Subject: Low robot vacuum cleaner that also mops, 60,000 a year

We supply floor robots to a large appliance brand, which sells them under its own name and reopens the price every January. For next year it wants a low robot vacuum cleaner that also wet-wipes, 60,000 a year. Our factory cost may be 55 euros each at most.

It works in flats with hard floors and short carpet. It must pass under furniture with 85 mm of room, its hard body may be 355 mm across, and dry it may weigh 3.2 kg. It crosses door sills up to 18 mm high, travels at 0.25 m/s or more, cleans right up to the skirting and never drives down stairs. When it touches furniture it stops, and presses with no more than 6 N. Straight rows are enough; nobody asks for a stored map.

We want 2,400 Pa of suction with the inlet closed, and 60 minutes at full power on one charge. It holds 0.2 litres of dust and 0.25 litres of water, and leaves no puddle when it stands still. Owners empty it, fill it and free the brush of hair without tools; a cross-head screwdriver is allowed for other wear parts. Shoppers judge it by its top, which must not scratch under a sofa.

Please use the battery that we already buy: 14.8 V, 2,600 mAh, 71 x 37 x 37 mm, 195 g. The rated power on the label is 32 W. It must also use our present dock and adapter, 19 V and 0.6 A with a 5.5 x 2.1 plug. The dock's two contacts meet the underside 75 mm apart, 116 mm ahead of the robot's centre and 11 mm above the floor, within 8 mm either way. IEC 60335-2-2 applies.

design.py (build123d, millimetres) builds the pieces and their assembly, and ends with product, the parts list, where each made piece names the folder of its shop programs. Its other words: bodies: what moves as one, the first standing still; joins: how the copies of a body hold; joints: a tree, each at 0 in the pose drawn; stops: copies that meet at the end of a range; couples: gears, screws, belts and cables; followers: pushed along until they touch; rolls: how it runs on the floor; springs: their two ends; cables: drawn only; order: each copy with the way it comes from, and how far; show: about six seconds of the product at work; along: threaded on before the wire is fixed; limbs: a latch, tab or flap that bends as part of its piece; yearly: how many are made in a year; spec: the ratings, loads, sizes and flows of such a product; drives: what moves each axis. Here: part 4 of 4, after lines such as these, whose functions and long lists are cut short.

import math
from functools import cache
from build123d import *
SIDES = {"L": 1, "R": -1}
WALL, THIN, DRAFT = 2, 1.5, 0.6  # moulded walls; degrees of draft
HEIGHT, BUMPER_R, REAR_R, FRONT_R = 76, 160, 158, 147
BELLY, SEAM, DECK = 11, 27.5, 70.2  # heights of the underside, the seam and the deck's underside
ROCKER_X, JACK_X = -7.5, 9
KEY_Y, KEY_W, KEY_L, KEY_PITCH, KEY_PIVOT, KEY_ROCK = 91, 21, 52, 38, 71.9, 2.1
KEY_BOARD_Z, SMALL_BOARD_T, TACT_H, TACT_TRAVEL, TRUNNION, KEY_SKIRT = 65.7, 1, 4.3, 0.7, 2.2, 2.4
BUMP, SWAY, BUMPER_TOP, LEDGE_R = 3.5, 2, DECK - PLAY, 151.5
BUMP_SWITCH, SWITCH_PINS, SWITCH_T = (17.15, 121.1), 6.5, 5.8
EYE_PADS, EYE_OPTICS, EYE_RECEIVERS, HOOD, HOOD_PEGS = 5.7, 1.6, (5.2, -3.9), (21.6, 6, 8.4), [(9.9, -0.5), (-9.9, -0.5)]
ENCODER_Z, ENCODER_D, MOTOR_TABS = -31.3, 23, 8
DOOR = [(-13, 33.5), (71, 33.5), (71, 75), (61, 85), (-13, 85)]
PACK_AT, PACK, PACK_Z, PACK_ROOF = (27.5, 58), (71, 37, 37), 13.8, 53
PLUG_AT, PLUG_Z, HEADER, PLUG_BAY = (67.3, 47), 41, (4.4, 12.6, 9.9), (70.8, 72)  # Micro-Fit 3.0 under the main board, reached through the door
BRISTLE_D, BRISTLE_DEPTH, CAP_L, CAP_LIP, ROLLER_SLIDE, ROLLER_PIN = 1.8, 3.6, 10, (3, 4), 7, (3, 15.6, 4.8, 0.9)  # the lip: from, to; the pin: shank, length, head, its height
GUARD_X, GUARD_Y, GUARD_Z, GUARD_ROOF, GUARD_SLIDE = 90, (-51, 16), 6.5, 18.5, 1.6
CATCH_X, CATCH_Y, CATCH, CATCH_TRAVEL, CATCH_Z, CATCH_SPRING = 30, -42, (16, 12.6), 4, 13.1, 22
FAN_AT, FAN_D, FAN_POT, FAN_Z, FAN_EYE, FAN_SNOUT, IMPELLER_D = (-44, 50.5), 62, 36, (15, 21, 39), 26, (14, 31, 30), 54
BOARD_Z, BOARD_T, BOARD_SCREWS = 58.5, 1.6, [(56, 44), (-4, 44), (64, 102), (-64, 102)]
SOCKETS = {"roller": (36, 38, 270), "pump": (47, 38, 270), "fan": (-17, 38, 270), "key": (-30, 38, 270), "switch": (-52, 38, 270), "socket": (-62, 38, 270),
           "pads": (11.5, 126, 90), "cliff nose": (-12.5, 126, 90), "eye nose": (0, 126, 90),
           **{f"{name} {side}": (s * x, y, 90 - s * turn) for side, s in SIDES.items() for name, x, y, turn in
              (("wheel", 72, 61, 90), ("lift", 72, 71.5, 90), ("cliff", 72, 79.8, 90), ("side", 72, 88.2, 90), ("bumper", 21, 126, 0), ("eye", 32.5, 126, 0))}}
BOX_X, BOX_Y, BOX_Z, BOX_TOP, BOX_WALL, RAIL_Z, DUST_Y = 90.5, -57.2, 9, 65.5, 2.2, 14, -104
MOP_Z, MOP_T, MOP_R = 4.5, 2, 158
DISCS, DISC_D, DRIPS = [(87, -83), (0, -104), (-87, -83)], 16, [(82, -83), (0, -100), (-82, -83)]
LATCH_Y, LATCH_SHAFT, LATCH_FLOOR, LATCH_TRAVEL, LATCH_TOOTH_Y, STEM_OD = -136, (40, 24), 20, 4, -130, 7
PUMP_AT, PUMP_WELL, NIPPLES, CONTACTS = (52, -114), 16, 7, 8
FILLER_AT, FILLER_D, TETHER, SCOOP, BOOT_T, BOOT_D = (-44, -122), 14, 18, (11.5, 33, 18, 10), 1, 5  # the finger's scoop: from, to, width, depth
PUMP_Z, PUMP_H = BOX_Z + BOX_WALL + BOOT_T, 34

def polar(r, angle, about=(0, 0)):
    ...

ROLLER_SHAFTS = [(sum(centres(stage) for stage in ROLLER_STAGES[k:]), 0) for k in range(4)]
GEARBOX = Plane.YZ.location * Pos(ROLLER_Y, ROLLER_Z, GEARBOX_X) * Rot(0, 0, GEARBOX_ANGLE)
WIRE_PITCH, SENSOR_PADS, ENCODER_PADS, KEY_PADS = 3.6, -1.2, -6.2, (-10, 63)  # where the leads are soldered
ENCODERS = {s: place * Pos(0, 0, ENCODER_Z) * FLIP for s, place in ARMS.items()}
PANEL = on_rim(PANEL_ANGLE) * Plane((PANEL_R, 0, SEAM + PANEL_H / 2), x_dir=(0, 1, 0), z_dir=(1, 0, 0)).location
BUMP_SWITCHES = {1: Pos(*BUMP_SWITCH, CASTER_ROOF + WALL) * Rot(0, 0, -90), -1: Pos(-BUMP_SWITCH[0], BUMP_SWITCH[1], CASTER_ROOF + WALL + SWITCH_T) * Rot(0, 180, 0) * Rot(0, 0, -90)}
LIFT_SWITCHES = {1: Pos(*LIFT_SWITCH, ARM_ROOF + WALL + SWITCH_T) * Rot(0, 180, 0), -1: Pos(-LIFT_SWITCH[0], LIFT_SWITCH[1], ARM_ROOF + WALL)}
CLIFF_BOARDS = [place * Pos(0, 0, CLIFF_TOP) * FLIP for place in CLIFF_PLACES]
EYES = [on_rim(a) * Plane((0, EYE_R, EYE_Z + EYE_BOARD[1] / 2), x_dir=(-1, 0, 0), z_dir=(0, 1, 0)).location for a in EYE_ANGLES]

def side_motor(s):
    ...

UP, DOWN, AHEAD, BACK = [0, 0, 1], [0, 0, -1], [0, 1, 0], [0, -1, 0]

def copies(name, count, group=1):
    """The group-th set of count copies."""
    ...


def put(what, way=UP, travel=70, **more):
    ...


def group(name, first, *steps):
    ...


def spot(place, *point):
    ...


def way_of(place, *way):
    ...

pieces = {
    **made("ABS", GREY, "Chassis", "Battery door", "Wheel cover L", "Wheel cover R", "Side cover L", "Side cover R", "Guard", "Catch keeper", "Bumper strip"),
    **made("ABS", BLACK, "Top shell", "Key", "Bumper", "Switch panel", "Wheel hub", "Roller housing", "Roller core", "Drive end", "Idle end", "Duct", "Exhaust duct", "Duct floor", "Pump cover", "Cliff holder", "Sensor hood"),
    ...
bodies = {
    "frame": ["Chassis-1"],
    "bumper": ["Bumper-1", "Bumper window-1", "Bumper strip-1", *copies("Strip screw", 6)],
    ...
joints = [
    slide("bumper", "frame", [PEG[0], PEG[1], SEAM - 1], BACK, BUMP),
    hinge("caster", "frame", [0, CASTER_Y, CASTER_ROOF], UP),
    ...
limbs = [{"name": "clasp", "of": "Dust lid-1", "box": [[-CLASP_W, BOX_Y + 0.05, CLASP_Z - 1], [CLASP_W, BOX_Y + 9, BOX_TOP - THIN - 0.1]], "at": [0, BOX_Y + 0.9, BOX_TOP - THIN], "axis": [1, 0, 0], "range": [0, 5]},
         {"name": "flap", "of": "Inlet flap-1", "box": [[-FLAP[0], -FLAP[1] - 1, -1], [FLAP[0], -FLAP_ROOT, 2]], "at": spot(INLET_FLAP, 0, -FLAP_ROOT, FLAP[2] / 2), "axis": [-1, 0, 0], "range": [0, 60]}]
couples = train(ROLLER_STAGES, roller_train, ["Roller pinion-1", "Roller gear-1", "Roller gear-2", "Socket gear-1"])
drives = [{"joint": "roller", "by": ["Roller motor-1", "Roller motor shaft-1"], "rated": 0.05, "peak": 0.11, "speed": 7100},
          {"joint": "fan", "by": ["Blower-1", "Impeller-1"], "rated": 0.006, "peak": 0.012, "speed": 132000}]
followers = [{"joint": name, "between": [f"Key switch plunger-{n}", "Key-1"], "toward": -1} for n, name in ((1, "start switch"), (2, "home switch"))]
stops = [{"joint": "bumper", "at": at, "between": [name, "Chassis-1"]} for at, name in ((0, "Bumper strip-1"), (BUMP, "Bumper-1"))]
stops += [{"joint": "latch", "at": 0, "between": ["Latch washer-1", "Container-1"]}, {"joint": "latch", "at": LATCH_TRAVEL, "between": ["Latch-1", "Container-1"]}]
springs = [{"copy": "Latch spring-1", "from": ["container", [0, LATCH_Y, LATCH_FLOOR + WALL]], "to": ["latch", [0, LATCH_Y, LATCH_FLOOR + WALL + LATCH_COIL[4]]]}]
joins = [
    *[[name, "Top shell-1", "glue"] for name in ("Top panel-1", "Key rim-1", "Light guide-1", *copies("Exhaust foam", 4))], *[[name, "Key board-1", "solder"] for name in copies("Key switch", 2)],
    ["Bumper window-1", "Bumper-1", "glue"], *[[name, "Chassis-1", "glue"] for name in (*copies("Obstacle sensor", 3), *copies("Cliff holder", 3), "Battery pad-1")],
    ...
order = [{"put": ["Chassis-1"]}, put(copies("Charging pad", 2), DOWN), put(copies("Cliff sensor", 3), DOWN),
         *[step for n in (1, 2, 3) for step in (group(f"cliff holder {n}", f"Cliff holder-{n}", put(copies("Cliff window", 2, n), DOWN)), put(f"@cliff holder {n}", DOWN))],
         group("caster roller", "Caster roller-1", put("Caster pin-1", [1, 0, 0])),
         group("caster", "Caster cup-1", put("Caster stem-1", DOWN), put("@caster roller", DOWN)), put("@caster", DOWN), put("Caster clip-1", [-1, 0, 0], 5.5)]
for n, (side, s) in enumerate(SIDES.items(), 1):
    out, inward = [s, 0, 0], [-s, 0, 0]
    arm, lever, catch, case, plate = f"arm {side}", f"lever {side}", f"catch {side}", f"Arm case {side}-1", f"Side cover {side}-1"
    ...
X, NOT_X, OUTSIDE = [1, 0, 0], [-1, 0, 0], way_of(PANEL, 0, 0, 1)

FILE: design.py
order += [
    group("roller unit", "Roller gear case-1", put(["Roller motor-1", "Roller motor shaft-1"], NOT_X), put(copies("Roller motor screw", 2), X), put(copies("Roller gear pin", 2), X),
          put(["Roller bearing-1", "Roller bearing ring-1"], X),
          *[put(name, X) for name in ("Socket gear-1", "Roller gear-2", "Roller gear-1", "Roller pinion-1", "Roller gear lid-1", "Gearbox screw-3")],
          put("Roller housing-1", NOT_X), put(copies("Gearbox screw", 2), X)),
    put("@roller unit"), put(copies("Housing screw", 4)), put("Fan mount-1"),
    group("fan", ["Blower-1", "Impeller-1"], put("Fan seal-1"), put("Snout seal-1", X)), put("@fan"),
    group("duct", "Duct floor-1", put(["Duct-1", "Exhaust duct-1"])), put("@duct"), put(copies("Duct screw", 4)), put(copies("Contact pin", 2), DOWN),
    *[step for n, at in enumerate(EYES, 1) for step in (group(f"eye {n}", f"Obstacle sensor-{n}", put(f"Sensor hood-{n}", way_of(at, 0, 0, 1))), put(f"@eye {n}"))],
    group("switch panel", "Switch panel-1", put(["Power switch-1", "Power rocker-1"], OUTSIDE), put("Charging socket-1", OUTSIDE), put("Socket nut-1", [-v for v in OUTSIDE])), put("@switch panel"),
    group("main board", "Main board-1", put("Battery socket-1", DOWN)), put("@main board"), put(copies("Board screw", 4)),
    group("key board", "Key board-1", *[put([f"Key switch-{n}", f"Key switch plunger-{n}"]) for n in (1, 2)]),
    group("top", "Top shell-1", *[put(f"Exhaust foam-{n}", DOWN) for n in (4, 3, 2, 1)], put("Light guide-1", DOWN), put("@key board", DOWN), put(copies("Key board screw", 4), DOWN), put("Key-1"), put("Key rim-1"), put("Top panel-1")),
    put("@top"), put(copies("Shell screw", 8), DOWN),
    group("bumper", "Bumper-1", put("Bumper window-1", BACK, 170)), put("@bumper", AHEAD, 170), put("Bumper strip-1", DOWN), put(copies("Strip screw", 6), DOWN),
    # The plug goes into the empty bay first, while the pack hangs beside it on its lead
    put("Battery pad-1", DOWN), put("Battery plug-1", DOWN), put("Battery-1", DOWN),
    put("Battery door-1", [0, 1, -0.8], 60, turn={"at": [0, DOOR[0][1], BELLY + WALL], "axis": NOT_X, "angle": 22}), put(copies("Door screw", 2), DOWN),
    group("bearing cap", "Bearing cap-1", put("Roller bush-1", NOT_X)),
    group("roller", "Roller core-1", *[{"put": [name], "in_place": "threaded"} for name in copies("Bristle row", 4)], put("Drive end-1", X), put("Idle end-1", NOT_X),
          put("Felt washer-1", X), put("Felt washer-2", NOT_X), put("@bearing cap", NOT_X), put("Roller pin-1", NOT_X)),
    {"put": ["@roller"], "path": [[0.1 - ROLLER_SLIDE, 0, 0], [0, 0, -50]]},
    group("guard", "Guard-1", put(copies("Guard wire", 2), DOWN), put(["Guard lip-1", *copies("Guard pad", 2)], DOWN),
          *[put([f"Guard catch-{n}"]) for n in (1, 2)], put(copies("Catch spring", 2)), put("Catch keeper-1")),
    *[step for n, side in enumerate(SIDES, 1) for step in (put(f"@brush {side}", DOWN), put(f"Brush screw-{n}", DOWN))],
    group("filter frame", "Filter frame-1", put("Chamber seal-1", DOWN)), group("dust lid", "Dust lid-1", put("Chamber seal-2", DOWN)),
    # The pump's two wires are soldered in the open, between the cover's legs
    group("pump", "Pump cover-1", put(copies("Contact rivet", 2)), put("Pump-1", DOWN)),
    group("container", "Container-1", put("Latch spring-1"), put("Latch-1"), put("Latch washer-1", DOWN), put("Latch screw-1", DOWN), put("Mop plate-1", DOWN),
          put([*copies("Outlet disc", 3), "Hook strip-1", *copies("Hook patch", 2)], DOWN), put("Pump boot-1"), put("@pump"), put("Filler plug-1"),
          {"put": ["Inlet flap-1"], "path": [[0, -8, 0], [0, 0, 60]]},
          put("@filter frame"), put("Filter foam-1"), put("Pleated filter-1"), put("@dust lid"), put("Lid pin-1", X), put("Lid pin-2", NOT_X), put("Mouth seal-1", AHEAD)),
]
order = [*[step for step in order if "group" in step], {"group": "body", "steps": [step for step in order if "put" in step]},
         group("robot", "@guard", {"put": ["@body"], "path": [[0, GUARD_SLIDE, 0], [0, 0, 60]],
                                   "aside": {f"Guard catch-{n}": [-s * CATCH_TRAVEL, 0, 0] for n, s in enumerate(SIDES.values(), 1)}}),
         {"put": ["@container"]}, put("@robot", AHEAD, 140, aside={name: [0, 0, -LATCH_TRAVEL] for name in bodies["latch"]})]


def core(d, colour, points, first="frame", last="frame"):
    points = [Vector(p) for p in points]
    ways = [(points[min(k + 1, len(points) - 1)] - points[max(k - 1, 0)]).normalized() for k in range(len(points))]
    return {"d": d, "finish": f"{colour} plastic",
            "through": [[last if p is points[-1] else first, [round(v, 2) for v in p], [round(v, 3) for v in way]] for p, way in zip(points, ways)]}


def lead(d, socket, way, ends, last="frame"):
    """A ribbon from one of the main board's sockets along its way, with a core to each of the ends."""
    x, y, facing = SOCKETS[socket]
    way = [Vector(p) for p in (*[(*polar(r, facing, (x, y)), BOARD_Z + BOARD_T + 1.4) for r in (-1, 3)], *way)]
    sides = [Vector(*polar(1, facing + 90))]
    for a, b in zip(way, [*way[2:], sum(map(Vector, ends), Vector()) / len(ends)]):
        ahead = (b - a).normalized()
        sides.append((sides[-1] - ahead * sides[-1].dot(ahead)).normalized())
    ends = sorted(ends, key=lambda end: Vector(end).dot(sides[-1]))
    return [core(d, colour, [*[p + side * 1.05 * d * (k - (len(ends) - 1) / 2) for p, side in zip(way, sides)], end], last=last)
            for k, (end, colour) in enumerate(zip(ends, ("red", "black", "white", "yellow", "blue", "green")))]


def row(place, count, pitch, x=0, y=0, z=0):
    return [spot(place, x + pitch * (k - (count - 1) / 2), y, z) for k in range(count)]


def sensor_pads(place):
    return row(place, 3, WIRE_PITCH, 0, SENSOR_PADS, -0.2)


def eye_pads(place):
    return row(place, 6, WIRE_PITCH, 0, EYE_PADS, -0.2)


def pack_lead(k):
    """One core of the pack's lead. It hangs in a loop beside the pack, long enough to take the pack out before the plug is drawn."""
    (x, y), middle, r = PLUG_AT, PLUG_AT[1] + 9, 9 + 3 * k
    return [(PACK_AT[0] + PACK[0] / 2 + 0.5, middle + r, 46), (x - 1, middle + r, 38), *[(x, *polar(r, angle, (middle, 28))) for angle in range(0, -181, -45)], (x, y - 3 * k, PLUG_Z)]


def switch_tags(place):
    return row(place, 2, 5.08, -2.54, -5, SWITCH_T / 2)


def mirror_points(points, s):
    return [(s * x, y, z) for x, y, z in points]

# Rails
#   PACK   14.8 V, 4.9 A with every load at its limit: battery, its lead of 0.75 mm2, plug and socket (8.5 A), fuse F1 (8 A) and Q9 (45 A).
#          The rocker, on lead "switch", works Q9's gate and so cuts every drive.
#   DOCK   19 V, 0.6 A: the pads (two wires) or the socket (lead "socket"), diode D1, charger U8 (16.8 V within 0.7%, 0.53 A on shunt R3), F1 and the pack.
#          U8 ends the charge at a tenth of that current, and stops it when the pack's thermistor is too hot or cold.
#   +3V3   3.3 V, 0.6 A: converter U2 from PACK (D5) or the dock (D6), for controller, gyroscope, Wi-Fi and sensors; through F2 for encoders, receivers, beeper and pump.
# Loads and inputs; the 12 V motors are pulsed down from the pack's voltage
#   Wheel motors, 0.9 A at stall, held to 0.7 A by their H-bridges U5 and U6: leads "wheel L" and "wheel R", which also bring back the Hall encoders.
#   Roller motor, 4.3 A at stall, held to 1.5 A by its bridge U7, whose shunt R20 tells the controller of a jam: lead "roller".
#   Side motors, 0.2 A at stall: Q2 and Q3, which the controller turns off when their shunts R4 and R5 show a stall; leads "side L" and "side R".
#   Blower, 1.4 A: its own driver, with PWM and speed lines, lead "fan". Pump, 0.12 A: Q4, lead "pump", spring pins, rivets and two wires.
#   Three cliff and three obstacle sensors: analogue inputs, leads "cliff" and "eye". Q6 pulses the senders alone, and the dark reading is subtracted.
#   Six 38 kHz receivers for the dock's beams and the remote, a pair on each obstacle sensor: leads "eye". Bumper and lift switches, and both keys: pulled-up inputs.
#   Lead "key" has a loop, so that the top is plugged in while it stands beside the chassis.
cables = [
    *[core(1.6, colour, pack_lead(k)) for k, colour in zip((-1, 0, 1), ("red", "white", "black"))],
    *lead(1.3, "roller", [(31, 28, 60.5), (26, 23, 53)], row(GEARBOX, 2, 18, ROLLER_SHAFTS[0][0], 0, -40.2)),
    *lead(0.9, "pump", [(49, 0, 64), (52, -22, 65), (52, -38, 65), (52, -50, 69.2), (52, -80, 69.2), (52, -102, 69.2)], row(Pos(*PUMP_AT, 69.3), 2, CONTACTS, y=0.7)),
    *lead(1.1, "fan", [(-17, 30, 59), (-17, 28, 53), (-17, 28, 46)], row(Pos(-17, 28, FAN_Z[2]), 4, 1.3)),
    *lead(0.9, "key", [(-38, 20, 63), (-44, 0, 63.5), (-41, -18, 64), (-29, -24, 64), (-18, -17, 64), (-12, 5, 64), (-10, 32, 64.3), (-14, 44, 63.6), (-14, 55, 63.4)], row(Pos(*KEY_PADS, KEY_BOARD_Z - 0.2) * Rot(0, 0, 90), 4, WIRE_PITCH)),
    *lead(0.9, "switch", [(-62, 10, 60), (-78, -22, 57), (-94, -41, 47), (-110, -41, 40)], row(PANEL, 2, 5, ROCKER_X + 2.5, 0, -14.9)),
    *lead(1.2, "socket", [(-72, 10, 60), (-84, -24, 52), (-95, -45, 44), (-112, -49, 38)], row(PANEL, 2, 4, JACK_X, 0, -11.6)),
    *lead(0.8, "cliff nose", [(-11, 134, 57), (-7, 137, 48), (-2, 140.5, 41), (0, 144, 36.5), (0, 144.6, 31)], sensor_pads(CLIFF_BOARDS[0])),
    *lead(0.8, "eye nose", [(0, 134, 60)], eye_pads(EYES[0])),
]
for n, (side, s) in enumerate(SIDES.items(), 1):
    cables += [
        *lead(0.9, f"wheel {side}", mirror_points([(80, 60, 64), (86, 58.5, 64.5), (88, 57, 60.5), (84.5, 56.5, 56.5), (83, 56, 50)], s), row(ENCODERS[s], 5, WIRE_PITCH, 0, ENCODER_PADS, SMALL_BOARD_T + 0.2), f"arm {side}"),
        *lead(0.8, f"lift {side}", mirror_points([(92, 74, 58), (112, 76, 57.5), (126, 69, 57.5), (138.5, 58, 57.5), (143.5, 46, 57.5), (145, 35, 58), (144, 25, 58.4), (139, 22.5, 58.4)], s), switch_tags(LIFT_SWITCHES[s])),
        *lead(0.8, f"cliff {side}", mirror_points([(92, 79, 62), (110, 79, 58.5), (126, 72.5, 57), (139.5, 60, 55), (142.5, 47, 50), (141.8, 39, 40), (140.4, 38, 31)], s), sensor_pads(CLIFF_BOARDS[n])),
        *lead(0.9, f"side {side}", mirror_points([(82, 90, 59), (87, 94, 54)], s), row(side_motor(s) * Rot(0, 0, 90), 2, 2 * MOTOR_TABS, z=-14.8)),
        *lead(0.8, f"bumper {side}", mirror_points([(19, 135, 55), (14, 131, 47), (8, 125, 42)], s), switch_tags(BUMP_SWITCHES[s])),
        *lead(0.8, f"eye {side}", mirror_points([(38, 134, 63), (50, 132, 60), (61, 129.5, 57), (70, 122.5, 57), (75.5, 113, 57), (79, 105.5, 57), (85, 102, 57)], s), eye_pads(EYES[n])),
        *lead(1.2, "pads", mirror_points([(s * 11, 134, 55), (20, 127, 50), (38, 125, 46), (42, 122, 30)], s), mirror_points([(45.5, 116, 14)], s)),
        core(0.9, "red" if s > 0 else "black", [(PUMP_AT[0] + s * x, PUMP_AT[1], z) for x, z in ((CONTACTS / 2, BOX_TOP - 3.4), (5.5, BOX_TOP - 10), (3, PUMP_Z + PUMP_H + 2))], "container", "container"),
    ]

# The mop cloth, 3.5 mm thick on the hook strips, the dry bin, the dock and the remote are accessories and are left out
product = {
    "name": "Centek robot vacuum and mop", "yearly": 60000,
    "pieces": pieces, "bodies": bodies, "joins": joins, "joints": joints, "stops": stops, "couples": couples, "followers": followers, "springs": springs, "limbs": limbs,
    "drives": drives, "cables": cables, "order": order,
    "rolls": {"along": AHEAD, "wheels": [["wheel L", "Tyre-1"], ["wheel R", "Tyre-2"], ["caster roller", "Caster roller-1"]]},
    "show": [
        {"move": {"key": KEY_ROCK}, "seconds": 0.3}, {"move": {"key": 0}, "seconds": 0.3},
        {"move": {"roll": 300, "side brush L": 1080, "side brush R": 1080, "roller": 2160, "fan": 3600}, "seconds": 2.2, "steady": True},
        {"move": {"bumper": BUMP}, "seconds": 0.3},
        {"move": {"bumper": 0, "roll": 150, "caster": 180, "side brush L": 1800, "side brush R": 1800, "roller": 3600, "fan": 6120}, "seconds": 1.4},
        {"move": {"latch": LATCH_TRAVEL}, "seconds": 0.3}, {"move": {"container": 30}, "seconds": 0.8},
    ],
    "spec": {"size": [2 * BUMPER_R, BUMPER_R + REAR_R, HEIGHT], "grams": 2800, "volts": 14.8, "watts": 32,
             "flows": [{"of": "water", "bar": 0.01, "in": [*FILLER_AT, 40], "out": [*DRIPS[1], MOP_Z + 1.2], "bore": 0.8}]},
}
